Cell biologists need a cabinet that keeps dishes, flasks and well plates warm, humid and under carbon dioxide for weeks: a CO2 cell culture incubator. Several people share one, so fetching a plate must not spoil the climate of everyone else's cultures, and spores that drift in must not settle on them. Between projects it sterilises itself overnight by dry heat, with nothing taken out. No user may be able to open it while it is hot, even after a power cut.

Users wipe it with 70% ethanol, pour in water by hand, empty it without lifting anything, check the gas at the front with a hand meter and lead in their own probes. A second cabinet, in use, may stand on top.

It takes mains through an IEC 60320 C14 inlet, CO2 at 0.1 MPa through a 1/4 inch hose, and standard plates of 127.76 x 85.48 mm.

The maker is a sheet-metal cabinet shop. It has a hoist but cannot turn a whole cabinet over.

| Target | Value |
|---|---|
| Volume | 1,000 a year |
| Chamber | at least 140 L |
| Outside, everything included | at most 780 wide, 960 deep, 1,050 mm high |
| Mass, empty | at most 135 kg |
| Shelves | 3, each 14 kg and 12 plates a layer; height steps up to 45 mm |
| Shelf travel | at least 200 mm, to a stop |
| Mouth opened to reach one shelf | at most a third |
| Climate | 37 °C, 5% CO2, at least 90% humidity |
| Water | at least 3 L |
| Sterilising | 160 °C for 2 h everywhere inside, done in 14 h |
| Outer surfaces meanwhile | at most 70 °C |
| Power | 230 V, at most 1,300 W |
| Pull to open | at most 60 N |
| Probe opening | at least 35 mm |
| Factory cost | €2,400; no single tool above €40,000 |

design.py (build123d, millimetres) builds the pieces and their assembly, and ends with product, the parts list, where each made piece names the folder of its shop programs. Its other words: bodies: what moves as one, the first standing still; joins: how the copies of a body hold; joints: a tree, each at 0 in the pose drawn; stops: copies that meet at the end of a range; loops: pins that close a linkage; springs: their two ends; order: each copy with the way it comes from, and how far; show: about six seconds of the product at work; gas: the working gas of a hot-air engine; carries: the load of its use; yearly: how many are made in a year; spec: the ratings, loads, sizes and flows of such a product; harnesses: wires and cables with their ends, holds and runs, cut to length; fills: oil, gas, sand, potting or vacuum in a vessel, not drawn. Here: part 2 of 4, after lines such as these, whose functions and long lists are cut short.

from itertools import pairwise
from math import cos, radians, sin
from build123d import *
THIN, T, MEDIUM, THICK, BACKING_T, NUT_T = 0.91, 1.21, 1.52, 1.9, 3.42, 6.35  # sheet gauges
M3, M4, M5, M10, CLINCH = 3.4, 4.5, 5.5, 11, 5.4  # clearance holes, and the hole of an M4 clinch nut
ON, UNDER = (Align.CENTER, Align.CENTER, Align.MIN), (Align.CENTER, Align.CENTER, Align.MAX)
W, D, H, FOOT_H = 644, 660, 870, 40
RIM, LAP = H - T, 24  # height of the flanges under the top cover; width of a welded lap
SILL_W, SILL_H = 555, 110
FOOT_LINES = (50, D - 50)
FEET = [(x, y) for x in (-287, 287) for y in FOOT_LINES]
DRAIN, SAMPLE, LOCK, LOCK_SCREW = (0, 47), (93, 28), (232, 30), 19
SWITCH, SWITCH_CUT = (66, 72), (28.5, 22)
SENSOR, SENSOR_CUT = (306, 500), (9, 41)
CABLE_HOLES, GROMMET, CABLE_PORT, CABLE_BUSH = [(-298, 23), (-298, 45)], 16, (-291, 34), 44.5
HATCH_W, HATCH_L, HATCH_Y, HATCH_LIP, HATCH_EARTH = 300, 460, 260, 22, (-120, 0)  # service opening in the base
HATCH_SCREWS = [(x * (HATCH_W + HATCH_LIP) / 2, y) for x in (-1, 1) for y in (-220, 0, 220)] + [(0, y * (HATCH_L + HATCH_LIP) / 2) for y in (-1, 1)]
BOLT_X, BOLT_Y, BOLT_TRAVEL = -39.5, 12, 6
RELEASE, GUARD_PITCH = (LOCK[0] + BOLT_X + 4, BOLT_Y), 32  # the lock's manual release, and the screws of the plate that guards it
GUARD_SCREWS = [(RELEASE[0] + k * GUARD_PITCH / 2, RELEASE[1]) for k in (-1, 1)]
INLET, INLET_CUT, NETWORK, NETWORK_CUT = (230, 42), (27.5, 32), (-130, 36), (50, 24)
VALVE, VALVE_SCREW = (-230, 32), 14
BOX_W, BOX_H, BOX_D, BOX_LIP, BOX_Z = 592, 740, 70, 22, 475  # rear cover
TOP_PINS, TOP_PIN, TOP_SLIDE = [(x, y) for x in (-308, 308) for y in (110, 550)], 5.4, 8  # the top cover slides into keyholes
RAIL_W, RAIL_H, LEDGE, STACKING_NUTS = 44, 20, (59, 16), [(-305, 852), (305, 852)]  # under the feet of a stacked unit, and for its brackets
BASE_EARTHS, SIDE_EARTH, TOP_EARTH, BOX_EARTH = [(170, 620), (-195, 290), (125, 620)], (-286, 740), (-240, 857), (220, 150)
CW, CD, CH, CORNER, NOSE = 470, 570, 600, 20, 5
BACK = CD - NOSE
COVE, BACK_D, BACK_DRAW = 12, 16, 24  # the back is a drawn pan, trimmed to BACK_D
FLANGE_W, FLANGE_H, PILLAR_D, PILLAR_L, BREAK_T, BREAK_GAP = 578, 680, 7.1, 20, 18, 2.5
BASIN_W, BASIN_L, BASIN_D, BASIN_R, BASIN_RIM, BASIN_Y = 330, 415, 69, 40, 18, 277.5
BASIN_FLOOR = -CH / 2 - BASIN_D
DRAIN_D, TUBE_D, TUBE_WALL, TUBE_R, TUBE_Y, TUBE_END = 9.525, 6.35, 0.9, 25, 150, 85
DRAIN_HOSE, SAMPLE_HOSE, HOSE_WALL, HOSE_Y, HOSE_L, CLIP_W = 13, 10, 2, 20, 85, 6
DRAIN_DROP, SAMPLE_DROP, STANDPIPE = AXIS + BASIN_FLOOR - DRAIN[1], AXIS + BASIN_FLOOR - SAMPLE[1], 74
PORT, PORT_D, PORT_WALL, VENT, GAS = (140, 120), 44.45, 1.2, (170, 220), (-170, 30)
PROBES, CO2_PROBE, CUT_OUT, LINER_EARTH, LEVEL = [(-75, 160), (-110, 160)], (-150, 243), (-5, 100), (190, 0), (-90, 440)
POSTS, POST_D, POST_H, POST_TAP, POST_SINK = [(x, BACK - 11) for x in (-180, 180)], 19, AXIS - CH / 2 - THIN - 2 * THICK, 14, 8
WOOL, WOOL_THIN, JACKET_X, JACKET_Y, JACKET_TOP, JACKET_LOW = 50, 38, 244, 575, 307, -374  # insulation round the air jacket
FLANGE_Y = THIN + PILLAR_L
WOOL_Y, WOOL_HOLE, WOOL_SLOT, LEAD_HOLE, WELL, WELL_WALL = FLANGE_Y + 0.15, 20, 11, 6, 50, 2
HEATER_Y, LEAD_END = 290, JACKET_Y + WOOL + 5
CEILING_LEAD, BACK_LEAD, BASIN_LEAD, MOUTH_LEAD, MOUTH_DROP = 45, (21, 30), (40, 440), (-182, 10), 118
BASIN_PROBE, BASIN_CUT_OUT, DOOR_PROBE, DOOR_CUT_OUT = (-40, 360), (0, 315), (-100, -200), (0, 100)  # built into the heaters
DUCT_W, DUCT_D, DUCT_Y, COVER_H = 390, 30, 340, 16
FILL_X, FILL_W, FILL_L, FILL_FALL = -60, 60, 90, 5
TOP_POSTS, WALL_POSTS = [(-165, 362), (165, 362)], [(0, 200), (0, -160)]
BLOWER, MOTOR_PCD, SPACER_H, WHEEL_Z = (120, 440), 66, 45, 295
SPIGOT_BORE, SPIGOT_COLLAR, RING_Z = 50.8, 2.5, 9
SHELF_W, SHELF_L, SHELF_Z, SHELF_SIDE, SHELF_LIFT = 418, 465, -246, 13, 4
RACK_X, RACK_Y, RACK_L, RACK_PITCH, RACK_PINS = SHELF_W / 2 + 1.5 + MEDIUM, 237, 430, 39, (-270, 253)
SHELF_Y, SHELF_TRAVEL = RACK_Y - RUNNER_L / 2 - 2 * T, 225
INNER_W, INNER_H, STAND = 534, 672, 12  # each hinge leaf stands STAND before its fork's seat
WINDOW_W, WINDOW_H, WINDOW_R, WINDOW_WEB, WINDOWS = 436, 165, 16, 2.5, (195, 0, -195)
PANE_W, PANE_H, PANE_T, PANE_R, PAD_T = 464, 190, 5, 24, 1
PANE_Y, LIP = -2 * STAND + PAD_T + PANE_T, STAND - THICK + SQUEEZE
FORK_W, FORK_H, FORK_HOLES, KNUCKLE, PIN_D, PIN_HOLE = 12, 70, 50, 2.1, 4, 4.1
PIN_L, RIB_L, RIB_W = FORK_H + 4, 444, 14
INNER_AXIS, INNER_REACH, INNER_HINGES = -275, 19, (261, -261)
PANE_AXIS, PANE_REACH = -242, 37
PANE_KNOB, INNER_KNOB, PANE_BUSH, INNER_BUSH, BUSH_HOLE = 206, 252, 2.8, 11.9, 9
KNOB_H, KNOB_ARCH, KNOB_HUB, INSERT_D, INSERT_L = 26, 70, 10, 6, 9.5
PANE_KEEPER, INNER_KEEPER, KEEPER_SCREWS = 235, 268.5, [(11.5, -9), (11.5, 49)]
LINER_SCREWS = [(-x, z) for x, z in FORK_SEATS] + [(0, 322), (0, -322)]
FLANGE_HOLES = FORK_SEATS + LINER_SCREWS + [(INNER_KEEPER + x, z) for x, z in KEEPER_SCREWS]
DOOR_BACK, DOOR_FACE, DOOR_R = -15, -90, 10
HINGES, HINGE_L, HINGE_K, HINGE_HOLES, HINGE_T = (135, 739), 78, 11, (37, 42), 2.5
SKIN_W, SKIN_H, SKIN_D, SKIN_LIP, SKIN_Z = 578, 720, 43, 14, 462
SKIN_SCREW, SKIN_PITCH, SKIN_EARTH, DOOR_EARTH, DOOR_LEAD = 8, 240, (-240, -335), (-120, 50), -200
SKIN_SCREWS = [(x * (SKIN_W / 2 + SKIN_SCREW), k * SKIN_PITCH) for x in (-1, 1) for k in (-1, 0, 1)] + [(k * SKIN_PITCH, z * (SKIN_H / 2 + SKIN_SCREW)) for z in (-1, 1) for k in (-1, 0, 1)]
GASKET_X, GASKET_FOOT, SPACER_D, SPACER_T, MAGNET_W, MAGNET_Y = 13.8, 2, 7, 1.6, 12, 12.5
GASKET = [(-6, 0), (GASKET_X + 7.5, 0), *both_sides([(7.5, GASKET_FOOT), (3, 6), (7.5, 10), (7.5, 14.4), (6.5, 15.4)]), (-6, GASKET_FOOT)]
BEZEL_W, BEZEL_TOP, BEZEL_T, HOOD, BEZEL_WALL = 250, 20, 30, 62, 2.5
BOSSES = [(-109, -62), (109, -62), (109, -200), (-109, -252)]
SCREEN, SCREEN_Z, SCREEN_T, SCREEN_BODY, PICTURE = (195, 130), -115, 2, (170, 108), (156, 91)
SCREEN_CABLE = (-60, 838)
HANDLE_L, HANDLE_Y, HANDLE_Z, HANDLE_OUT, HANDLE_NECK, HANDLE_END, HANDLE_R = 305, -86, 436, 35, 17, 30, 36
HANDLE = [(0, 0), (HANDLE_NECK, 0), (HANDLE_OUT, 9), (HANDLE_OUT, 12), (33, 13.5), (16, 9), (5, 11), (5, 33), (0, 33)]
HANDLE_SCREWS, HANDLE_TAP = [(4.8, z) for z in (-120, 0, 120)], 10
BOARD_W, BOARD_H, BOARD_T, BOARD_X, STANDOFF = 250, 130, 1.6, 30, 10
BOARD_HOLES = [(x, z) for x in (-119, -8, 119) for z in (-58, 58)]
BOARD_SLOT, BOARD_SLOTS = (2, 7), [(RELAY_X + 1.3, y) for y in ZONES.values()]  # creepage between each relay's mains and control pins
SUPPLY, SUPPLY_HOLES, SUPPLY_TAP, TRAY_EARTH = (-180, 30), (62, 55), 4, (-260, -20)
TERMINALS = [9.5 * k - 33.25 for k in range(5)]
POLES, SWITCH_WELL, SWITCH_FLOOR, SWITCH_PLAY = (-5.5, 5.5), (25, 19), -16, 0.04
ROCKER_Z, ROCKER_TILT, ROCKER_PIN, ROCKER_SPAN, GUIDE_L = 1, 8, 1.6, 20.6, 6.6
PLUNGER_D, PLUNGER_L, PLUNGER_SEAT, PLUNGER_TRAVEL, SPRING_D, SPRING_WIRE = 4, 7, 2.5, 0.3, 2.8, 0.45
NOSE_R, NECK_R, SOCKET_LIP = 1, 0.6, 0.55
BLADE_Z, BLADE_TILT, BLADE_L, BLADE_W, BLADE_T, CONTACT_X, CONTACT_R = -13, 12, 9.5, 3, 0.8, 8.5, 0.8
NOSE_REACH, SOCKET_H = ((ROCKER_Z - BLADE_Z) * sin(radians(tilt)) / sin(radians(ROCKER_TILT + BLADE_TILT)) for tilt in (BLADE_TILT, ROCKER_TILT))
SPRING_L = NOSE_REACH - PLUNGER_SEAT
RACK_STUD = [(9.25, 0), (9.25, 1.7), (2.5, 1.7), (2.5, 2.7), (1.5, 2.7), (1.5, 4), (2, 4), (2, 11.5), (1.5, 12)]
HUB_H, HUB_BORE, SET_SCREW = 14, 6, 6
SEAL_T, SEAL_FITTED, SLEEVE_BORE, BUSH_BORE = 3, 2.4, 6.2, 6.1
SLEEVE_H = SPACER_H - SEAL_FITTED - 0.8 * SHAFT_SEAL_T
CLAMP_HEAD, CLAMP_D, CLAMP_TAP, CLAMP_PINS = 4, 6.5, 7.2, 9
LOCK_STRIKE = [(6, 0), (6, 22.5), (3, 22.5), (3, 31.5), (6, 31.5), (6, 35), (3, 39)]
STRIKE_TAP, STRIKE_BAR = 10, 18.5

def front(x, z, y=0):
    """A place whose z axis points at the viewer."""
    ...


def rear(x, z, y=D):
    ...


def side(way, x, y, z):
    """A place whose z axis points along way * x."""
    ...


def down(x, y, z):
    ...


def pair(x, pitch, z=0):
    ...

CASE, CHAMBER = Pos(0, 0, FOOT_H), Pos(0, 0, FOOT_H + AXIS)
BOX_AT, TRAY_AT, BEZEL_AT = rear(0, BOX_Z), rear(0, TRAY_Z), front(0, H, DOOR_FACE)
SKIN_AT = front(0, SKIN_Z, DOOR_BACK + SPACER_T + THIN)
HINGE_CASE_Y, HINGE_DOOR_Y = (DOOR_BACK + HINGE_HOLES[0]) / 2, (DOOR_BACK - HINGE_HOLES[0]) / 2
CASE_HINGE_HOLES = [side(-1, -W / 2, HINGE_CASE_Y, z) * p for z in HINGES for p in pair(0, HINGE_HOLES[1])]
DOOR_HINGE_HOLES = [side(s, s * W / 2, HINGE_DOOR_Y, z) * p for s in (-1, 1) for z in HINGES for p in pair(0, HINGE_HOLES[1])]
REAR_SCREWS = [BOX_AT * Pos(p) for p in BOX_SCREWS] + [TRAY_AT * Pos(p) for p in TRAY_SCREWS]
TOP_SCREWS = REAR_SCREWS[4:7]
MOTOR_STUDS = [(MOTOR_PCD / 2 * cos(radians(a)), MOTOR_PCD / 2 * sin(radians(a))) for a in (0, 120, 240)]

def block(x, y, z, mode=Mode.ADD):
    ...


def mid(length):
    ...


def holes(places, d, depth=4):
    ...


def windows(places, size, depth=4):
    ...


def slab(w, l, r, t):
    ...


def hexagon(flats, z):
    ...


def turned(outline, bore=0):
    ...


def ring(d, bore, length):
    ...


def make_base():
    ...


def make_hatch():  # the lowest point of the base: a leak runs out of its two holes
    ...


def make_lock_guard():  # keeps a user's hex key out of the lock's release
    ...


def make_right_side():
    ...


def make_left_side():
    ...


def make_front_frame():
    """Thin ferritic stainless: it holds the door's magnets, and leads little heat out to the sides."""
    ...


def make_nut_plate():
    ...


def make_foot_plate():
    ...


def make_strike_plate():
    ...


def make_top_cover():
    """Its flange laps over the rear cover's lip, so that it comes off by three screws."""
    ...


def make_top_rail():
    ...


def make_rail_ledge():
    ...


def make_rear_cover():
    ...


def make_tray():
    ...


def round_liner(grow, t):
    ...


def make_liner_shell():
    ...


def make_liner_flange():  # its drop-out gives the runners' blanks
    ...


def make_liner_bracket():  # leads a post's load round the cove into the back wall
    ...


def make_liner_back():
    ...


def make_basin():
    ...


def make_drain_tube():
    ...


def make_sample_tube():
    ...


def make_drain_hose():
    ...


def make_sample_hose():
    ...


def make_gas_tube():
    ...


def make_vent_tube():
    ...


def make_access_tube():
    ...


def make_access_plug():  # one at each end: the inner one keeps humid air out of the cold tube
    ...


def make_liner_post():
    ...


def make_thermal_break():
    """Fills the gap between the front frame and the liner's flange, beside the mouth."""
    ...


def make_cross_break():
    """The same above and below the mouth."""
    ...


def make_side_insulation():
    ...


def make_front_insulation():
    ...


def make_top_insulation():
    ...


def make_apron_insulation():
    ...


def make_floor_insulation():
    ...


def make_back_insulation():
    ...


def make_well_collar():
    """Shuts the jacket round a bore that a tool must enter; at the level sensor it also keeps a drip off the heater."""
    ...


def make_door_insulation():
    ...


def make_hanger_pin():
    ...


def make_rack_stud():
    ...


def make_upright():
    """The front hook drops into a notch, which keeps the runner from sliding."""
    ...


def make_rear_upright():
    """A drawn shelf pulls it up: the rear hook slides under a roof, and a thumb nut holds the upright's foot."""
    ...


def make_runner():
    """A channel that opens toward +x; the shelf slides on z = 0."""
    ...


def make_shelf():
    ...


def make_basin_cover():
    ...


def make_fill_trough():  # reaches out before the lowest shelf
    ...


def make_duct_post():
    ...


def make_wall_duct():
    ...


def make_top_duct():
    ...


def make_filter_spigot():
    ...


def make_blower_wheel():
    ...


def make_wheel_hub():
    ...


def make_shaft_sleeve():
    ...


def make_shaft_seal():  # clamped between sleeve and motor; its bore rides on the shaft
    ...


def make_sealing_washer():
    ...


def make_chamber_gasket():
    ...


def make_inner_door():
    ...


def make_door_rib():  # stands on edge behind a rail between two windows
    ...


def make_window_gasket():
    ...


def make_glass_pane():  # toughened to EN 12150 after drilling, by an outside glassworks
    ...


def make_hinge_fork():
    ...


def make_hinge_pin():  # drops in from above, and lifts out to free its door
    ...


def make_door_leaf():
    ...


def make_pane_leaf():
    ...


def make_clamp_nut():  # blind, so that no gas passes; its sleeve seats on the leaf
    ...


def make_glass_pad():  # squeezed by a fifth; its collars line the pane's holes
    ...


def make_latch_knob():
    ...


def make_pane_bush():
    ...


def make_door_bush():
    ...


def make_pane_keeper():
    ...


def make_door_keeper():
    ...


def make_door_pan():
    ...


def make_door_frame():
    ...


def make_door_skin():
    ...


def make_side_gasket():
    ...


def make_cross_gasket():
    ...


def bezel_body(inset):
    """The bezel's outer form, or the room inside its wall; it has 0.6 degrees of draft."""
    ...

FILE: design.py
def make_bezel():
    with BuildPart() as p:
        add(bezel_body(0))
        add(bezel_body(BEZEL_WALL), mode=Mode.SUBTRACT)
        with BuildSketch(Plane.YZ):
            RectangleRounded(H, H, DOOR_R + T, align=Align.MAX)  # it hangs over the door's top edge
        extrude(amount=BEZEL_W, both=True, mode=Mode.SUBTRACT)
        with BuildSketch(Plane(down(0, SCREEN_Z, BEZEL_T))):
            RectangleRounded(SCREEN[0] + 5, SCREEN[1] + 5, 4)
        extrude(amount=SCREEN_T + BEZEL_WALL, taper=1)
        add(down(0, SCREEN_Z, BEZEL_T) * slab(SCREEN[0] + 1, SCREEN[1] + 1, 2, SCREEN_T), mode=Mode.SUBTRACT)
        windows([(0, SCREEN_Z, BEZEL_T)], (SCREEN_BODY[0] + 2, SCREEN_BODY[1] + 2), 6)
        with Locations(*BOSSES):
            Cone(4.2, 4.5, BEZEL_T - BEZEL_WALL, align=ON)
            Cone(1.7, 1.45, BEZEL_T - BEZEL_WALL, align=ON, mode=Mode.SUBTRACT)
    return p.part


def make_bezel_cap():
    x, z = BEZEL_W / 2 - BEZEL_WALL - 0.1, BEZEL_TOP - BEZEL_WALL - 0.1
    with BuildPart() as p:
        with BuildSketch() as outline:
            Rectangle(2 * x, z, align=(Align.CENTER, Align.MIN))
            chamfer(outline.vertices().group_by(Axis.Y)[-1], 5.5)
        extrude(amount=2)
    return p.part


def make_handle():
    end = HANDLE_L / 2
    with BuildPart() as p:
        with BuildSketch():
            Polygon(*HANDLE, align=None)
        extrude(amount=end, both=True)
        with BuildSketch(Plane.XZ):
            with BuildLine():
                RadiusArc((HANDLE_NECK, end), (HANDLE_OUT, end - HANDLE_END), HANDLE_R)
                Polyline((HANDLE_OUT, end - HANDLE_END), (HANDLE_OUT, end), (HANDLE_NECK, end))
            make_face()
            mirror(about=Plane.XZ)
        extrude(amount=-20, mode=Mode.SUBTRACT)
        seats = [side(-1, 0, *at) for at in HANDLE_SCREWS]
        holes(seats, 4, HANDLE_TAP)
        holes(seats, 3.3, HANDLE_TAP + 3)
    return p.part


def make_lock_strike():
    with BuildPart() as p:
        add(turned(LOCK_STRIKE))
        holes([(0, 0)], 5, STRIKE_TAP)
        holes([(0, 0)], 4.2, STRIKE_TAP + 3)
        holes([front(0, STRIKE_BAR)], 3, 7)  # for a tommy bar
    return p.part


def make_main_board():
    with BuildPart() as p:
        Box(BOARD_W, BOARD_H, BOARD_T, align=ON)
        holes(BOARD_HOLES, 3.2)
        with BuildSketch():
            with Locations(*BOARD_SLOTS):
                SlotOverall(*BOARD_SLOT[::-1], rotation=90)
        extrude(amount=BOARD_T, mode=Mode.SUBTRACT)
    return p.part


# Bought units

def make_foot_base():
    return turned([(23.5, 0), (24.5, 1), (24.5, 11), (11, 27)])


def make_foot_stud():
    with BuildPart() as p:
        add(hexagon(14, (27, 34)))
        add(turned([(5, 34), (5, 64)]))
    return p.part


def hinge_half(way):
    """Half of the outer butt hinge: the case's (-1) has the outer knuckles and the pin, the door's (1) the middle knuckle."""
    with BuildPart() as p:
        block(sorted((way * 0.5, way * 28)), mid(HINGE_L), (0, HINGE_T))
        with Locations(front(0, HINGE_K / 2)):
            Cylinder(HINGE_K / 2, HINGE_L)
        holes([front(0, HINGE_K / 2, y) for y in (mid(HINGE_L) if way > 0 else [0])], HINGE_K + 0.4, HINGE_L / 4 + 0.02)
        with Locations(front(0, HINGE_K / 2)):
            Cylinder(3 + way * 0.02, HINGE_L, mode=Mode.SUBTRACT if way > 0 else Mode.ADD)
        holes(pair(way * HINGE_HOLES[0] / 2, HINGE_HOLES[1]), M5)
    return p.part


def make_touchscreen():
    with BuildPart() as p:
        add(slab(*SCREEN, 1.5, SCREEN_T))
        Box(*SCREEN_BODY, 16, align=UNDER)
        windows([(0, 2, SCREEN_T)], PICTURE, 0.5)
    return p.part


def heater(x, y, lead, length, cut_outs=()):
    """A foil heater whose sleeved leads run along the z axis of the place lead."""
    with BuildPart() as p:
        block(x, y, (0, 1))
        for at, d in cut_outs:
            holes([at], d)
        with Locations(lead):
            Cylinder(2.5, length, align=ON)
    return p.part


def make_wall_heater():
    return heater(mid(500), mid(500), rear(0, 3, 230), LEAD_END - HEATER_Y - 230)


def make_ceiling_heater():
    return heater(mid(400), (40, 540), rear(CEILING_LEAD, 3, 520), LEAD_END - 520, [(BLOWER, 90)])


def make_back_heater():
    cut_outs = [((-x, z), d) for (x, z), d in [(PORT, 60), (VENT, 20), (GAS, 20), (CO2_PROBE, 46), (CUT_OUT, WELL + 2), (LINER_EARTH, WELL + 2), *[(at, 24) for at in PROBES]]]
    return heater(mid(450), (-260, 280), Pos(-BACK_LEAD[0], BACK_LEAD[1]), LEAD_END - BACK - THIN, cut_outs)


def make_basin_heater():
    (x, y), (u, v) = BASIN_PROBE, BASIN_CUT_OUT
    with BuildPart() as p:
        add(heater(mid(280), (-470, -165), Pos(BASIN_LEAD[0], -BASIN_LEAD[1]), 45, [((LEVEL[0], -LEVEL[1]), WELL + 2)]))
        add(Pos(x, -y) * ring(5, 0, 55))  # sensor's lead
        add(Pos(u, -v) * ring(16, 0, 7))  # cut-out
    return p.part


def make_door_heater():  # it ends well inside the skin's rim, which keeps the door's edge cool
    with BuildPart() as p:
        add(heater(mid(490), (-310, 315), front(DOOR_LEAD, 3, -302), 18))
        add(side(-1, *DOOR_PROBE, 1.5) * ring(2.4, 0, SKIN_W / 2 + DOOR_PROBE[0]))  # sensor and its lead
        add(Pos(DOOR_CUT_OUT) * ring(16, 0, 7))  # cut-out
    return p.part


def make_mouth_heater():  # a band round the liner, between the front frame and the flange
    with BuildPart() as p:
        add(front(0, 0, MOUTH_LEAD[1] + 8) * (round_liner(THIN + 1, 16) - round_liner(THIN + 0.05, 16)))
        add(down(*MOUTH_LEAD, -CH / 2 - THIN - 0.5) * ring(5, 0, MOUTH_DROP))
    return p.part


def make_cut_out():
    with BuildPart() as p:
        add(Pos(0, 0, 1) * slab(32, 12, 5, 0.8))
        Cylinder(8, 13, align=ON)
        Cylinder(1.5, 18, align=ON)  # reset button
        holes([(-12, 0), (12, 0)], M3)
        with Locations((-6, 0, 12), (6, 0, 12)):
            Box(0.8, 6.3, 10, align=ON)
    return p.part


def make_motor():
    with BuildPart() as p:
        add(turned([(40, 0), (40, 2), (23, 2), (23, 30), (21, 32)]))
        holes(MOTOR_STUDS, M4)
        holes([(0, 0)], 6, 25)
    return p.part


def make_motor_shaft():
    with BuildPart() as p:
        add(turned([(2.98, -66), (2.98, 25)]))
        block(mid(6), (-4, -2.5), (-66, -52), Mode.SUBTRACT)  # flat
    return p.part


def make_hepa_cartridge():
    with BuildPart() as p:
        add(turned([(70, 0), (70, 11), (67, 11), (67, 37), (70, 37), (70, 45)]))
        holes([(0, 0)], 60, 40)
    return p.part


def snap_in(flange, cut, depth, panel):
    """A unit that snaps into a cut-out; its flange lies on z = 0."""
    with BuildPart() as p:
        add(slab(*flange, 2, 2.5))
        Box(cut[0] - 0.4, cut[1] - 0.4, depth, align=UNDER)
        with BuildSketch(Plane.XZ):
            with Locations((0, -panel - 0.25)):  # room for the powder coat
                Trapezoid(cut[0] + 1.2, 6, 80, align=(Align.CENTER, Align.MIN), rotation=180)
        extrude(amount=4, both=True)
    return p.part


INLET_TABS = {"L": (7, 3), "N": (-7, 3), "PE": (0, 7)}
SWITCH_TABS = [(x, y) for x in (0, 10) for y in POLES]
GUIDES = [Pos(0, y, ROCKER_Z) * Rot(0, 180 - ROCKER_TILT, 0) for y in POLES]
BLADES_OFF, BLADES_ON = ([Pos(0, y, BLADE_Z) * Rot(0, tilt, 0) for y in POLES] for tilt in (BLADE_TILT, -BLADE_TILT))


def make_mains_inlet():  # IEC 60320 C14
    with BuildPart() as p:
        add(snap_in((31, 36), INLET_CUT, 24, THICK))
        with BuildSketch(Plane.XY.offset(3)):
            Polygon((-12.3, -3.3), (12.3, -3.3), (12.3, 8.3), (7.3, 13.3), (-7.3, 13.3), (-12.3, 8.3), align=None)
        extrude(amount=-16.5, mode=Mode.SUBTRACT)
        windows([(0, -10, 2.5)], (24, 8), 0.5)  # fuse drawer
        with Locations(*[(*at, -14) for at in INLET_TABS.values()]):
            Box(2, 4, 13, align=ON)
            Box(0.8, 6.3, 18, align=UNDER)
        with Locations((*INLET_TABS["PE"], -14)):
            Box(2, 4, 16, align=ON)  # the earth pin leads
    return p.part


def make_power_switch():  # its brass tabs and fixed contacts are drawn in one with the housing
    with BuildPart() as p:
        add(snap_in((42, 38), SWITCH_CUT, 17, T))
        windows([(0, 0)], SWITCH_WELL, -SWITCH_FLOOR)
        holes([front(0, ROCKER_Z)], ROCKER_PIN + 2 * SWITCH_PLAY, ROCKER_SPAN / 2 + 0.2)
        with Locations(*SWITCH_TABS):
            block(mid(0.8), mid(6.3), (-26, -17))
        for y, off, on in zip(POLES, BLADES_OFF, BLADES_ON):
            span = [y + v for v in mid(BLADE_W)]
            rest, contact = (off * Pos(CONTACT_X, 0, -CONTACT_R)).position, (on * Pos(CONTACT_X, 0, BLADE_T + CONTACT_R)).position
            block(mid(BLADE_T), span, (SWITCH_FLOOR, BLADE_Z))  # the blade rocks on the middle tab
            with Locations((0, y)), Locations(*pair(0, BLADE_W + 1.2)):
                block(mid(BLADE_T), mid(1), (SWITCH_FLOOR, BLADE_Z + 3))  # its ears keep the blade in line
            block((contact.X, SWITCH_WELL[0] / 2), span, (contact.Z, contact.Z + CONTACT_R))  # the outer tab's arm carries the fixed contact
            for at, r in ((off.position, BLADE_T / 2), (rest, CONTACT_R), (contact, CONTACT_R)):  # rocking edge, moulded rest, contact
                with Locations(front(at.X, at.Z, y)):
                    Cylinder(r, BLADE_W)
    return p.part


def make_switch_rocker():
    with BuildPart() as p:
        with BuildSketch(Plane.XZ):
            Polygon((-11.5, 2), (-11, -3), (11, -2), (11.5, 5), (0, 2.5), align=None)
        extrude(amount=9.4, both=True)
        with Locations(front(0, ROCKER_Z)):
            Cylinder(ROCKER_PIN / 2, ROCKER_SPAN)  # pivot pins
        with Locations(*GUIDES):
            Cylinder(PLUNGER_D / 2 + 1, GUIDE_L, align=ON)
            Cylinder(PLUNGER_D / 2 + SWITCH_PLAY, GUIDE_L, align=ON, mode=Mode.SUBTRACT)
    return p.part


def make_switch_plunger():
    with BuildPart() as p:
        add(turned([(PLUNGER_D / 2, -PLUNGER_L), (PLUNGER_D / 2, -1.7), (NECK_R, -1.2), (NECK_R, 0)]))
        Sphere(NOSE_R)
        holes([(0, 0, -PLUNGER_L)], 1.1 * SPRING_D, PLUNGER_L - PLUNGER_SEAT)
    return p.part


def make_contact_blade():
    with BuildPart() as p:
        block((0, BLADE_L), mid(BLADE_W), (0, BLADE_T))
        Box(BLADE_W, BLADE_W, SOCKET_H + SOCKET_LIP, align=ON)
        holes([front(0, -SWITCH_PLAY)], BLADE_T + 2 * SWITCH_PLAY)  # notch for the middle tab's edge
        with Locations((0, 0, SOCKET_H + SWITCH_PLAY)):
            Sphere(NOSE_R + SWITCH_PLAY, mode=Mode.SUBTRACT)  # socket, its lip closed over the plunger's ball nose
    return p.part


def make_network_module():
    with BuildPart() as p:
        add(snap_in((56, 30), NETWORK_CUT, 40, THICK))
        windows([(-11, 0)], (11.8, 8.4), 13)  # RJ45
        windows([(11, 0)], (12.5, 5.1), 7)  # USB-A
    return p.part


def make_power_supply():  # without its vents and terminal cover
    with BuildPart() as p:
        Box(82, 99, 30, align=ON)
        block(mid(82), (-50, -32.5), (1.5, 30), Mode.SUBTRACT)
        for x in TERMINALS:
            block((x - 5.5, x + 5.5), (-47.5, -32.5), (0, 25))
            block((x - 4, x + 4), (-47.5, -32.5), (17, 25), Mode.SUBTRACT)
        holes(list(GridLocations(*SUPPLY_HOLES, 2, 2)), 3, SUPPLY_TAP)
    return p.part


def make_gas_valve():  # its passages are drawn wider than its orifice, and its plunger as a slide
    with BuildPart() as p:
        block((-18, 52), mid(28), (-30, 0))
        add(rear(0, -15, 14) * turned([(3, 0), (3, 14)]))
        holes([(0, 0)], 9.728, 9)  # G1/8
        holes([(0, 0), rear(0, -15, 15)], 3, 16.5)
        holes([side(1, 17, 8, -15)], 6.1, 20)
        holes([(-VALVE_SCREW, 0), (VALVE_SCREW, 0)], 3, 6)
    return p.part


def make_gas_filter():  # G1/8, and a barb for 1/4 inch hose
    return turned([(4.864, -7), (4.864, 0), (7, 0), (7, 18), (25, 21), (25, 27), (3.1, 30), (3.1, 37), (3.7, 37), (3.1, 43), (3.7, 43), (2.9, 49)], 3)


def make_drain_coupling():
    with BuildPart() as p:
        add(turned([(4.5, -38), (5.3, -32), (4.75, -32), (4.75, -16), (9, -16), (9, 0), (15, 0), (15, 3), (10, 3), (10, 12), (9, 13)]))
        add(turned([(3.5, -38), (3.5, -13), (6.5, -13), (6.5, -4), (3.5, -4), (3.5, 0), (4.75, 0), (4.75, 13)]), mode=Mode.SUBTRACT)
    return p.part


def make_drain_poppet():
    with BuildPart() as p:
        add(turned([(4.5, -6), (4.5, -4), (1.5, -4), (1.5, 10)]))
        with Locations(*[Pos(0, 0, -6) * Rot(0, 0, a) for a in (0, 90)]):
            Box(12.8, 1, 3, align=UNDER)  # guide fins
    return p.part


def make_sample_port():
    with BuildPart() as p:
        add(turned([(3, -38), (3.6, -32), (3.2, -32), (3.2, -12), (6, -12), (6, 0), (11, 0), (11, 6), (4, 6), (4, 13.5)]))
        add(turned([(2, -38), (2, 11)]), mode=Mode.SUBTRACT)
    return p.part


def make_door_lock():
    with BuildPart() as p:
        block((-45, 15), (-24, 15), (-30, -THICK))
        add(turned([(11, -THICK), (11, 1.5)]))
        holes([(0, 0)], 18, 27)
        holes([side(1, -19, 0, -BOLT_Y)], 6.1, 18.5)
        holes([side(1, BOLT_X + 4, 0, -BOLT_Y)], 9.2, 4)
        block((BOLT_X, BOLT_X + 11), (-24, 0), (-BOLT_Y - 2, 2 - BOLT_Y), Mode.SUBTRACT)  # manual release
        holes([(0, -LOCK_SCREW)], 3, 8)
    return p.part


def make_door_sensor():
    with BuildPart() as p:
        add(slab(22, 104, 8, 0.5))
        Box(SENSOR_CUT[0] - 1, SENSOR_CUT[1] - 1, 14, align=UNDER)
    return p.part


def make_sensor_magnet():
    with BuildPart() as p:
        add(slab(13, 104, 5, 3))
        block((-6.5, -6), mid(90), (-14, 0))  # its flange lies on the door's frame, under the gasket
    return p.part


def make_vent_filter():
    with BuildPart() as p:
        add(turned([(5, 0), (5, 9), (12.5, 10), (12.5, 14), (3, 15), (3, 17)], 3))
        holes([(0, 0)], TUBE_D - 0.1, 8)
    return p.part


def make_keyhole_pin():
    return turned([(3.2, -2.9), (3.2, -1.7), (1.75, -1.7), (1.75, 0), (TOP_PIN / 2, 0), (TOP_PIN / 2, T)])


def make_tie_mount():
    with BuildPart() as p:
        add(slab(19, 19, 2, 2))
        Box(8, 8, 4.6, align=ON)
        block(mid(4), mid(8), (2, 3.6), Mode.SUBTRACT)
    return p.part


def make_culture_dish():
    with BuildPart() as p:
        Cylinder(44, 14, align=ON)
        holes([(0, 0, 14)], 86, 13)
    return p.part


def grommet(hole, bore, panel):  # its inner flange is drawn as a barb
    r = hole / 2
    return turned([(r, -panel - 2), (r + 0.8, -panel - 0.4), (r + 0.8, -panel), (r, -panel), (r, 0), (r + 2.5, 0), (r + 2.5, 2)], bore)


def snap_bush(hole, bore):
    with BuildPart() as p:
        add(grommet(hole, bore, T + 0.2))
        with PolarLocations(0, 4):
            block((0, hole), mid(1), (-5, 0), Mode.SUBTRACT)  # slits part its fingers
    return p.part


def screw(d, length, head, high):
    with BuildPart() as p:
        add(turned([(d / 2 - 0.5, -length), (d / 2, 0.5 - length), (d / 2, 0), (head / 2, 0), (head / 2, high)]))
        fillet(p.edges().sort_by(Axis.Z)[-1], 0.8 * high)
        add(hexagon(0.6 * d, (0.4 * high, high)), mode=Mode.SUBTRACT)
    return p.part


def security_screw():  # the pin in its socket keeps out a plain hex key
    with BuildPart() as p:
        add(screw(4, 6, 7.6, 2.2))
        Cylinder(0.5, 1.9, align=ON)
    return p.part


def shoulder_screw(length):
    with BuildPart() as p:
        add(turned([(2.5, -length - 9.5), (2.5, -length), (2.99, -length), (2.99, 0), (5, 0), (5, 4.5)]))
        add(hexagon(3, (2, 4.5)), mode=Mode.SUBTRACT)
    return p.part


def nut(d, flats, high):
    with BuildPart() as p:
        add(hexagon(flats, (0, high)))
        Hole(d / 2)
    return p.part


def weld_stud(d, length):
    return turned([(d / 2 + 0.75, 0), (d / 2 + 0.75, 1), (d / 2, 1), (d / 2, length)])


# Places in the product
def on_back(at, out=0):
    return CHAMBER * rear(*at, BACK + THIN + out)


ROOF, UNDER_BASIN = CHAMBER * Pos(0, 0, CH / 2 + THIN), BASIN_FLOOR - THIN
MOTOR_AT, SPIGOT_AT = ROOF * Pos(*BLOWER, SPACER_H), CHAMBER * down(*BLOWER, CH / 2 - DUCT_D)
HUB_AT = CHAMBER * Pos(*BLOWER, WHEEL_Z - HUB_H)
INNER_AT, PANES_AT = CHAMBER * front(0, 0, -STAND), [CHAMBER * front(0, z, PANE_Y) for z in WINDOWS]
FORKS_AT = [CHAMBER * front(PANE_AXIS, z, -STAND) for z in WINDOWS] + [CHAMBER * front(INNER_AXIS, z) for z in INNER_HINGES]
KNOBS_AT = [at * Pos(PANE_KNOB, 0, PANE_T + PANE_BUSH) for at in PANES_AT] + [INNER_AT * Pos(INNER_KNOB, 0, INNER_BUSH)]
SPINDLES_AT = [at * Pos(0, 0, -length) for at, length in zip(KNOBS_AT, (10, 10, 10, 16))]
CLAMPS_AT = [at * Pos(PANE_AXIS + PANE_REACH, 0) for at in PANES_AT]
SHELVES_AT = [CHAMBER * Pos(0, SHELF_Y, SHELF_Z + z - WINDOWS[-1]) for z in WINDOWS]
DISH_AT = SHELVES_AT[1] * Pos(-150, 70, T)
RACK_FRONT, RACK_REAR = (RACK_Y + y for y in mid(RACK_L))
RACK_STUDS_AT = [CHAMBER * side(-s, s * CW / 2, RACK_REAR, RACK_PINS[0]) for s in (-1, 1)]
HINGES_AT = [CASE * side(-1, -W / 2, DOOR_BACK / 2, z) for z in HINGES]
GASKETS_AT = [CASE * Pos(0, DOOR_BACK, SKIN_Z) * Rot(0, a, 0) * Pos(size / 2 + SKIN_SCREW, 0) for a, size in ((0, SKIN_W), (180, SKIN_W), (90, SKIN_H), (270, SKIN_H))]
SCREEN_AT = CASE * BEZEL_AT * Pos(0, SCREEN_Z, BEZEL_T - SCREEN_T)
BOARD_AT, SUPPLY_AT = CASE * TRAY_AT * Pos(BOARD_X, 0, STANDOFF), CASE * TRAY_AT * Pos(*SUPPLY, T)
SUPPLY_SEATS = [SUPPLY_AT * at * down(0, 0, -T) for at in GridLocations(*SUPPLY_HOLES, 2, 2)]
SWITCH_AT, INLET_AT, VALVE_AT = CASE * side(1, W / 2, *SWITCH) * Rot(0, 0, 90), CASE * rear(*INLET), CASE * rear(*VALVE, D - THICK)
DRAIN_AT, SAMPLE_AT, LOCK_AT = CASE * front(*DRAIN), CASE * front(*SAMPLE), CASE * front(*LOCK)
PLUG_AT, INNER_PLUG_AT = CHAMBER * rear(*PORT, D + BOX_D + 1), CHAMBER * front(*PORT, BACK - DUCT_D - 1)
LEVEL_AT = CHAMBER * Pos(*LEVEL, BASIN_FLOOR + SEAL_FITTED)
HOSES_AT, HATCH_AT = [CASE * rear(*at, HOSE_Y) for at in (DRAIN, SAMPLE)], CASE * Pos(0, HATCH_Y, -T)
BREAK_AT = CHAMBER * front(0, 0, FLANGE_Y - MEDIUM - BREAK_T / 2)
MOUNTS_AT = [CASE * at for at in (Pos(-250, -60, T), *[side(1, T - W / 2, -60, z) * Rot(0, 0, 90) for z in (130, 445, 760)], down(-160, -60, H - T))]
EARTHS_AT = [*[CASE * Pos(*at, THICK) for at in BASE_EARTHS[:2]], CASE * TRAY_AT * Pos(*TRAY_EARTH, T), on_back(LINER_EARTH, 1), CASE * SKIN_AT * Pos(*SKIN_EARTH, SKIN_D + 1),
             CASE * front(*DOOR_EARTH, DOOR_BACK - T), CASE * rear(*SIDE_EARTH), CASE * rear(*TOP_EARTH, FOOT_LINES[1] + RAIL_W / 2), CASE * BOX_AT * down(*BOX_EARTH, BOX_D - T),
             CASE * Pos(*BASE_EARTHS[2], THICK), HATCH_AT * Pos(*HATCH_EARTH, T)]

if __name__ == "__main__":
    nut_plate, hanger_pin, duct_post, runner, shelf = make_nut_plate(), make_hanger_pin(), make_duct_post(), make_runner(), make_shelf()
    thumb_nut = turned([(4, 0), (4, 5.2), (8, 5.2), (8, 9.2)], 4)
    fork, knob, pad, window_gasket = make_hinge_fork(), make_latch_knob(), make_glass_pad(), make_window_gasket()
    m4 = {length: screw(4, length, 7.6, 2.2) for length in (6, 8, 10, 12)}
    m3x6, m5x12, clinch_nut = screw(3, 6, 5.6, 2.4), screw(5, 12, 9.5, 2.75), turned([(CLINCH / 2, -0.9), (CLINCH / 2, 0), (3.95, 0), (3.95, 2)], 4)
    assembly = Compound(children=[
        CASE * make_base(),  # Base-1
        CASE * make_left_side(),  # Left side-1
        CASE * make_right_side(),  # Right side-1
        CASE * make_front_frame(),  # Front frame-1
        *[CASE * side(-s, s * (W / 2 - T - t), y, z) * nut_plate for s, y, t in ((-1, HINGE_CASE_Y, THIN), (-1, HINGE_DOOR_Y, T), (1, HINGE_DOOR_Y, T)) for z in HINGES],  # Nut plate
        CASE * Pos(0, 0, RIM) * make_top_cover(),  # Top cover-1
        *[CASE * Pos(0, y, RIM) * make_top_rail() for y in FOOT_LINES],  # Top rail
        *[CASE * side(-s, s * (W / 2 - T), y + TOP_SLIDE / 2, RIM - RAIL_H - LEDGE[1] / 2) * make_rail_ledge() for s in (-1, 1) for y in FOOT_LINES],  # Rail ledge
        *[CASE * front(*at, D - T) * turned([(3.2, -0.9), (3.2, 0), (4.35, 0), (4.35, 2)], 5) for at in STACKING_NUTS],  # Stacking nut
        HATCH_AT * make_hatch(),  # Hatch-1
        *[HATCH_AT * down(*at, 0) * m4[6] for at in HATCH_SCREWS],  # Hatch screw
        *[HATCH_AT * Pos(*at, T + THICK) * clinch_nut for at in HATCH_SCREWS],  # Hatch nut
        CASE * Pos(*RELEASE, -T) * make_lock_guard(),  # Lock guard-1
        *[CASE * down(*at, -T) * security_screw() for at in GUARD_SCREWS],  # Guard screw
        *[CASE * Pos(*at, THICK) * clinch_nut for at in GUARD_SCREWS],  # Guard nut
        CASE * BOX_AT * make_rear_cover(),  # Rear cover-1
        *[CASE * at * Pos(0, 0, 2 * T if at in TOP_SCREWS else T) * m4[6] for at in REAR_SCREWS],  # Cover screw
        *[CASE * at * down(0, 0, 0 if at in TOP_SCREWS else -THICK if at.position.Z < SILL_H else -T) * clinch_nut for at in REAR_SCREWS],  # Clinch nut
        *[CASE * Pos(*at, RIM) * make_keyhole_pin() for at in TOP_PINS],  # Keyhole pin
        *[CASE * Pos(*at, THICK) * make_foot_plate() for at in FEET],  # Foot plate
        *[CASE * Pos(*at, THICK + BACKING_T) * nut(10, 17, 8) for at in FEET],  # Weld nut
        *[Pos(at) * make_foot_base() for at in FEET],  # Foot base
        *[Pos(at) * make_foot_stud() for at in FEET],  # Foot stud
        *[CASE * down(*at, 0) * nut(10, 16, 5) for at in FEET],  # Foot nut
        CHAMBER * make_liner_shell(),  # Liner shell-1
        CHAMBER * front(0, 0, BACK - BACK_DRAW) * make_liner_back(),  # Liner back-1
        *[CHAMBER * Pos(*at, -CH / 2 - THIN) * make_liner_bracket() for at in POSTS],  # Liner bracket
        CHAMBER * front(0, 0, FLANGE_Y) * make_liner_flange(),  # Liner flange-1
        *[CHAMBER * front(*at, FLANGE_Y) * ring(PILLAR_D, 4, PILLAR_L) for at in FLANGE_HOLES],  # Liner standoff
        *[BREAK_AT * Rot(0, a, 0) * make_thermal_break() for a in (0, 180)],  # Thermal break
        *[BREAK_AT * Rot(a, 0, 0) * make_cross_break() for a in (0, 180)],  # Cross break
        *[CHAMBER * front(*at) * m4[10] for at in LINER_SCREWS],  # Liner screw
        CHAMBER * Pos(0, BASIN_Y, -CH / 2 - THIN) * make_basin(),  # Basin-1
        CHAMBER * Pos(DRAIN[0], TUBE_Y, BASIN_FLOOR) * make_drain_tube(),  # Drain tube-1
        CHAMBER * Pos(SAMPLE[0], TUBE_Y, BASIN_FLOOR + STANDPIPE) * make_sample_tube(),  # Sample tube-1
        HOSES_AT[0] * make_drain_hose(),  # Drain hose-1
        HOSES_AT[1] * make_sample_hose(),  # Sample hose-1
        *[HOSES_AT[0] * Pos(0, 0, z) * ring(DRAIN_HOSE + 1.2, DRAIN_HOSE - 0.2, CLIP_W) for z in (4, HOSE_L - CLIP_W - 4)],  # Drain clip
        *[HOSES_AT[1] * Pos(0, 0, z) * ring(SAMPLE_HOSE + 1.2, SAMPLE_HOSE - 0.2, CLIP_W) for z in (4, HOSE_L - CLIP_W - 4)],  # Sample clip
        CHAMBER * rear(*GAS, BACK - 10) * make_gas_tube(),  # Gas tube-1

        CHAMBER * rear(*VENT, BACK - 10) * make_vent_tube(),  # Vent tube-1
        CHAMBER * rear(*VENT, D + BOX_D + 2) * make_vent_filter(),  # Vent filter-1
        CHAMBER * rear(*PORT, BACK - DUCT_D - 1) * make_access_tube(),  # Access tube-1
        *[at * make_access_plug() for at in (PLUG_AT, INNER_PLUG_AT)],  # Access plug
        *[CASE * Pos(*at, THICK) * make_liner_post() for at in POSTS],  # Liner post
        *[CASE * down(*at, 0) * m4[12] for at in POSTS],  # Post screw
        *[at * weld_stud(4, 12) for at in [CHAMBER * down(*at, -CH / 2 - THIN - THICK) for at in POSTS] + [at * Pos(0, 0, -1) for at in EARTHS_AT[3:5]]],  # Weld stud
        *[CHAMBER * Pos(x, 0) * make_side_insulation() for x in mid(2 * JACKET_X + WOOL)],  # Side insulation
        CHAMBER * Pos(0, 0, JACKET_LOW) * make_front_insulation(),  # Front insulation-1
        CHAMBER * Pos(0, 0, JACKET_TOP) * make_top_insulation(),  # Top insulation-1
        CHAMBER * Pos(0, 0, JACKET_LOW - WOOL_THIN) * make_floor_insulation(),  # Floor insulation-1
        CHAMBER * Pos(0, 0, JACKET_LOW - WOOL_THIN) * make_apron_insulation(),  # Apron insulation-1
        CHAMBER * front(0, 0, JACKET_Y + WOOL) * make_back_insulation(),  # Back insulation-1
        *[at * make_well_collar() for at in (on_back(CUT_OUT), on_back(LINER_EARTH), CHAMBER * down(*LEVEL, UNDER_BASIN))],  # Well collar
        *[CHAMBER * Pos(s * (CW / 2 + THIN), HEATER_Y) * Rot(0, s * 90, 0) * make_wall_heater() for s in (1, -1)],  # Wall heater
        ROOF * make_ceiling_heater(),  # Ceiling heater-1
        on_back((0, 0)) * make_back_heater(),  # Back heater-1
        CHAMBER * down(0, 0, UNDER_BASIN) * make_basin_heater(),  # Basin heater-1
        CHAMBER * make_mouth_heater(),  # Mouth heater-1
        on_back(CUT_OUT) * make_cut_out(),  # Thermal cutout-1
        *[on_back(CUT_OUT) * Pos(x, 0) * weld_stud(3, 6) for x in mid(24)],  # Cutout stud
        *[on_back(CUT_OUT, 1.8) * Pos(x, 0) * nut(3, 5.5, 2.4) for x in mid(24)],  # Cutout nut
        *[on_back(at) * grommet(10, 5.2, THIN) for at in PROBES],  # Probe gland
        *[on_back(at) * turned([(3, -24), (3, 62), (4, 62), (4, 70)]) for at in PROBES],  # Temperature probe
        on_back(CO2_PROBE) * grommet(30, 24, THIN),  # CO2 gland-1
        on_back(CO2_PROBE) * turned([(12.5, -26), (12.5, 62), (18, 62), (18, 100)]),  # CO2 probe-1
        LEVEL_AT * turned([(3, -47), (3, -14), (6, -14), (6, 0), (9.5, 0), (9.5, 3), (5, 3), (0.5, 9)]),  # Level switch-1
        *[at * nut(12, 15, 2.8) for at in (CHAMBER * down(*LEVEL, UNDER_BASIN), SAMPLE_AT * down(0, 0, -THICK))],  # Panel nut
        *[at * make_sealing_washer() for at in (CHAMBER * Pos(*LEVEL, BASIN_FLOOR), ROOF * Pos(BLOWER))],  # Sealing washer
        *[ROOF * Pos(BLOWER) * Pos(at) * weld_stud(4, 55) for at in MOTOR_STUDS],  # Motor stud
        *[MOTOR_AT * down(*at, 0) * ring(12, 5.7, SPACER_H) for at in MOTOR_STUDS],  # Motor spacer
        *[MOTOR_AT * Pos(*at, 2) * nut(4, 7, 3.2) for at in MOTOR_STUDS],  # Motor nut
        MOTOR_AT * down(0, 0, SLEEVE_H + SEAL_FITTED - SPACER_H) * make_shaft_sleeve(),  # Shaft sleeve-1
        MOTOR_AT * down(0, 0, 0) * make_shaft_seal(),  # Shaft seal-1
        MOTOR_AT * make_motor(),  # Motor-1
        MOTOR_AT * make_motor_shaft(),  # Motor shaft-1
        HUB_AT * make_wheel_hub(),  # Wheel hub-1
        HUB_AT * down(0, 0, HUB_H + THIN) * make_blower_wheel(),  # Blower wheel-1
        HUB_AT * front(0, SET_SCREW, -7.5) * turned([(1.5, -5), (2, -4.5), (2, 0)]),  # Set screw-1
        *[CHAMBER * at * duct_post for at in [down(*at, CH / 2) for at in TOP_POSTS] + [front(*at, BACK) for at in WALL_POSTS]],  # Duct post
        *[CHAMBER * at * thumb_nut for at in [down(*at, CH / 2 - DUCT_D) for at in TOP_POSTS] + [front(*at, BACK - DUCT_D) for at in WALL_POSTS]],  # Duct nut
        CHAMBER * Pos(0, 0, CH / 2 - DUCT_D) * make_top_duct(),  # Top duct-1
        CHAMBER * Pos(0, BACK - DUCT_D) * make_wall_duct(),  # Wall duct-1
        SPIGOT_AT * make_filter_spigot(),  # Filter spigot-1
        SPIGOT_AT * Pos(0, 0, RING_Z) * Torus(28.75, 1.5),  # Filter O-ring-1
        SPIGOT_AT * Pos(0, 0, SPIGOT_COLLAR) * make_hepa_cartridge(),  # HEPA cartridge-1
        CHAMBER * Pos(0, 0, -CH / 2) * make_basin_cover(),  # Basin cover-1
        CHAMBER * Pos(FILL_X, 1 - NOSE, 10 - CH / 2) * Rot(-FILL_FALL, 0, 0) * make_fill_trough(),  # Fill trough-1
        *[CHAMBER * side(-s, s * CW / 2, y, z) * hanger_pin for s in (-1, 1) for y, z in ((RACK_FRONT, RACK_PINS[0]), (RACK_FRONT, RACK_PINS[1]), (RACK_REAR, RACK_PINS[1]))],  # Hanger pin
        *[at * make_rack_stud() for at in RACK_STUDS_AT],  # Rack stud
        *[at * Pos(0, 0, RACK_STUD[1][1] + T) * thumb_nut for at in RACK_STUDS_AT],  # Rack nut
        *[CHAMBER * side(-s, s * RACK_X, RACK_FRONT, 0) * make_upright() for s in (-1, 1)],  # Upright
        *[CHAMBER * side(-s, s * RACK_X, RACK_REAR, 0) * make_rear_upright() for s in (-1, 1)],  # Rear upright
        *[at * Pos(s * RACK_X, RACK_Y - SHELF_Y) * Rot(0, 0, 90 + 90 * s) * runner for at in SHELVES_AT for s in (-1, 1)],  # Runner
        *[at * shelf for at in SHELVES_AT],  # Shelf
        DISH_AT * make_culture_dish(),  # Culture dish-1
        CHAMBER * front(0, 0) * make_chamber_gasket(),  # Chamber gasket-1
        INNER_AT * make_inner_door(),  # Inner door-1
        *[CHAMBER * Pos(0, THICK - STAND + RIB_W / 2, (a + b - THICK) / 2) * make_door_rib() for a, b in pairwise(WINDOWS)],  # Door rib
        *[INNER_AT * Pos(0, z) * window_gasket for z in WINDOWS],  # Window gasket
        *[at * make_glass_pane() for at in PANES_AT],  # Glass pane
        *[at * fork for at in FORKS_AT],  # Hinge fork
        *[at * front(0, STAND - KNUCKLE, FORK_H / 2) * make_hinge_pin() for at in FORKS_AT],  # Hinge pin
        *[at * Pos(0, 0, STAND) * make_pane_leaf() for at in FORKS_AT[:3]],  # Pane leaf
        *[at * Pos(0, 0, STAND) * make_door_leaf() for at in FORKS_AT[3:]],  # Door leaf
        *[at * p * m4[12] for at in FORKS_AT[3:] for p in pair(0, FORK_HOLES, THICK)],  # Fitting screw
        *[at * p * pad for at in CLAMPS_AT for p in (Pos(), down(0, 0, PANE_T))],  # Glass pad
        *[at * p * make_clamp_nut() for at in CLAMPS_AT for p in pair(0, FORK_HOLES, -PAD_T - CLAMP_HEAD)],  # Clamp nut
        *[at * p * m4[8] for at in CLAMPS_AT for p in pair(0, FORK_HOLES, PANE_T + PAD_T + THICK)],  # Clamp screw
        *[at * knob for at in KNOBS_AT],  # Latch knob
        *[at * down(0, 0, 0) * turned([(INSERT_D / 2, -INSERT_L), (INSERT_D / 2, 0)], 5) for at in KNOBS_AT],  # Knob insert
        *[at * down(0, 0, 0) * make_pane_bush() for at in KNOBS_AT[:3]],  # Pane bush
        KNOBS_AT[3] * down(0, 0, 0) * make_door_bush(),  # Door bush-1
        *[at * down(0, 0, 0) * shoulder_screw(10) for at in SPINDLES_AT[:3]],  # Pane spindle
        SPINDLES_AT[3] * down(0, 0, 0) * shoulder_screw(16),  # Door spindle-1
        *[at * Pos(0, 0, 0.05) * ring(12, 6.4, 0.5) for at in SPINDLES_AT],  # Wave washer
        *[at * Pos(0, 0, 0.6) * ring(12, 6.4, 1.6) for at in SPINDLES_AT],  # Slip washer
        *[INNER_AT * Pos(PANE_KEEPER, z) * make_pane_keeper() for z in WINDOWS],  # Pane keeper
        CHAMBER * front(INNER_KEEPER, 0) * make_door_keeper(),  # Door keeper-1
        *[CHAMBER * front(INNER_KEEPER + x, z, -THICK) * m4[12] for x, z in KEEPER_SCREWS],  # Fitting screw
        CASE * make_door_pan(),  # Door pan-1
        CASE * make_door_frame(),  # Door frame-1
        CASE * SKIN_AT * make_door_skin(),  # Door skin-1
        CASE * SKIN_AT * Pos(0, 0, SKIN_D) * make_door_heater(),  # Door heater-1
        CASE * front(0, SKIN_Z, DOOR_FACE + T + 30) * make_door_insulation(),  # Door insulation-1
        *[at * make_side_gasket() for at in GASKETS_AT[:2]],  # Side gasket
        *[at * make_cross_gasket() for at in GASKETS_AT[2:]],  # Cross gasket
        *[at * Pos(GASKET_X, MAGNET_Y) * Box(MAGNET_W, 3, 750) for at in GASKETS_AT[:2]],  # Magnet strip
        *[at * Pos(GASKET_X, MAGNET_Y) * Box(MAGNET_W, 3, 605) for at in GASKETS_AT[2:]],  # Cross magnet
        *[CASE * SKIN_AT * Pos(*at, THIN) * ring(SPACER_D, M4, SPACER_T) for at in SKIN_SCREWS],  # Skin spacer
        *[CASE * SKIN_AT * Pos(*at, THIN + SPACER_T + T) * clinch_nut for at in SKIN_SCREWS],  # Clinch nut
        *[CASE * SKIN_AT * down(*at, 0) * m4[6] for at in SKIN_SCREWS],  # Door screw
        *[CASE * BEZEL_AT * down(*at, -T) * screw(4.2, 13, 8, 3.4) for at in BOSSES],  # Bezel screw
        CASE * BEZEL_AT * make_bezel(),  # Bezel-1
        CASE * BEZEL_AT * Pos(0, 0, -HOOD) * make_bezel_cap(),  # Bezel cap-1
        SCREEN_AT * make_touchscreen(),  # Touchscreen-1
        SCREEN_AT * Pos(0, 2, SCREEN_T) * Box(*PICTURE, 0.5, align=UNDER),  # Display panel-1
        CASE * Pos(W / 2, HANDLE_Y, HANDLE_Z) * make_handle(),  # Handle-1
        *[CASE * side(-1, W / 2 - T, HANDLE_Y + y, HANDLE_Z + z) * m4[10] for y, z in HANDLE_SCREWS],  # Handle screw
        *[at * hinge_half(-1) for at in HINGES_AT],  # Case hinge
        *[at * hinge_half(1) for at in HINGES_AT],  # Door hinge
        *[CASE * at * Pos(0, 0, HINGE_T) * m5x12 for at in CASE_HINGE_HOLES + DOOR_HINGE_HOLES[:4]],  # Hinge screw
        *[CASE * at * turned([(2, -8), (2.5, -7.5), (2.5, 0)]) for at in DOOR_HINGE_HOLES[4:]],  # Blanking screw
        CASE * rear(*LOCK, DOOR_BACK) * make_lock_strike(),  # Lock strike-1
        CASE * front(*LOCK, DOOR_BACK - T) * make_strike_plate(),  # Strike plate-1
        CASE * rear(*LOCK, DOOR_BACK - T - BACKING_T) * ring(5, 0, 12),  # Strike stud-1
        CASE * side(1, SKIN_W / 2 + SKIN_SCREW + GASKET[1][0], DOOR_BACK + 6.5, SENSOR[1]) * make_sensor_magnet(),  # Sensor magnet-1
        CASE * front(*SENSOR) * make_door_sensor(),  # Door sensor-1
        CASE * front(*SCREEN_CABLE, DOOR_FACE) * grommet(GROMMET, 12, T),  # Grommet-1
        CASE * front(*CABLE_PORT) * snap_bush(CABLE_BUSH, 40),  # Cable bush-1
        CASE * rear(*CABLE_HOLES[0], DOOR_BACK) * snap_bush(GROMMET, 4.6),  # Cord grip-1
        CASE * rear(*CABLE_HOLES[1], DOOR_BACK) * snap_bush(GROMMET, 5.8),  # Cable grip-1
        *[at * make_tie_mount() for at in MOUNTS_AT],  # Tie mount
        LOCK_AT * make_door_lock(),  # Door lock-1
        LOCK_AT * side(1, BOLT_X, 0, -BOLT_Y) * turned([(4.5, 0), (4.5, 2), (3, 2), (3, 30)]),  # Lock bolt-1
        DRAIN_AT * make_drain_coupling(),  # Drain coupling-1
        DRAIN_AT * make_drain_poppet(),  # Drain poppet-1
        DRAIN_AT * down(0, 0, -THICK) * nut(18, 22, 3),  # Drain nut-1
        SAMPLE_AT * make_sample_port(),  # Sample port-1
        VALVE_AT * make_gas_valve(),  # Gas valve-1
        VALVE_AT * side(1, -3, 8, -15) * ring(6, 0, 33),  # Valve plunger-1
        VALVE_AT * make_gas_filter(),  # Gas filter-1
        INLET_AT * make_mains_inlet(),  # Mains inlet-1
        SWITCH_AT * make_power_switch(),  # Power switch-1
        SWITCH_AT * make_switch_rocker(),  # Switch rocker-1
        *[SWITCH_AT * at * ring(SPRING_D, SPRING_D - 2 * SPRING_WIRE, SPRING_L) for at in GUIDES],  # Switch spring
        *[SWITCH_AT * at * Pos(0, 0, NOSE_REACH) * make_switch_plunger() for at in GUIDES],  # Switch plunger
        *[SWITCH_AT * at * make_contact_blade() for at in BLADES_OFF],  # Contact blade
        CASE * rear(*NETWORK) * make_network_module(),  # Network module-1
        CASE * TRAY_AT * make_tray(),  # Tray-1
        *[BOARD_AT * Pos(*at, -STANDOFF) * ring(4.2, 3, STANDOFF) for at in BOARD_HOLES],  # Standoff
        BOARD_AT * make_main_board(),  # Main board-1
        *[at * m3x6 for at in [LOCK_AT * Pos(0, -LOCK_SCREW), *[VALVE_AT * Pos(x, 0, THICK) for x in mid(2 * VALVE_SCREW)], *[BOARD_AT * Pos(*at, BOARD_T) for at in BOARD_HOLES]]],  # Small screw
        SUPPLY_AT * make_power_supply(),  # Power supply-1
        *[at * ring(7, 3.2, 0.5) for at in SUPPLY_SEATS],  # Plain washer
        *[at * Pos(0, 0, 0.5) * ring(6.2, 3.1, 0.8) for at in SUPPLY_SEATS],  # Supply washer
        *[at * Pos(0, 0, 1.3) * m3x6 for at in SUPPLY_SEATS],  # Supply screw
        *[at * Pos(0, 0, -t) * ring(4, 0, 12) for at, t in zip(EARTHS_AT[:3] + EARTHS_AT[5:], [THICK, THICK, T, T, T, MEDIUM, T, THICK, T])],  # Earth stud
        *[at * Pos(0, 0, 0.8) * nut(4, 7, 3.2) for at in EARTHS_AT],  # Earth nut
    ])


def of(name, last, first=1):
    return [f"{name}-{k}" for k in range(first, last + 1)]


def two(name, k):
    return of(name, 2 * k, 2 * k - 1)


def join(how, host, *copies):
    return [[copy, host, how] for copy in copies]


def each(how, copies, hosts):
    return [[copy, host, how] for copy, host in zip(copies, hosts)]


def put(way, travel, *copies):
    return {"put": list(copies), "from": way, "travel": travel}


def lead(copies, *path):
    return {"put": copies, "path": list(path)}
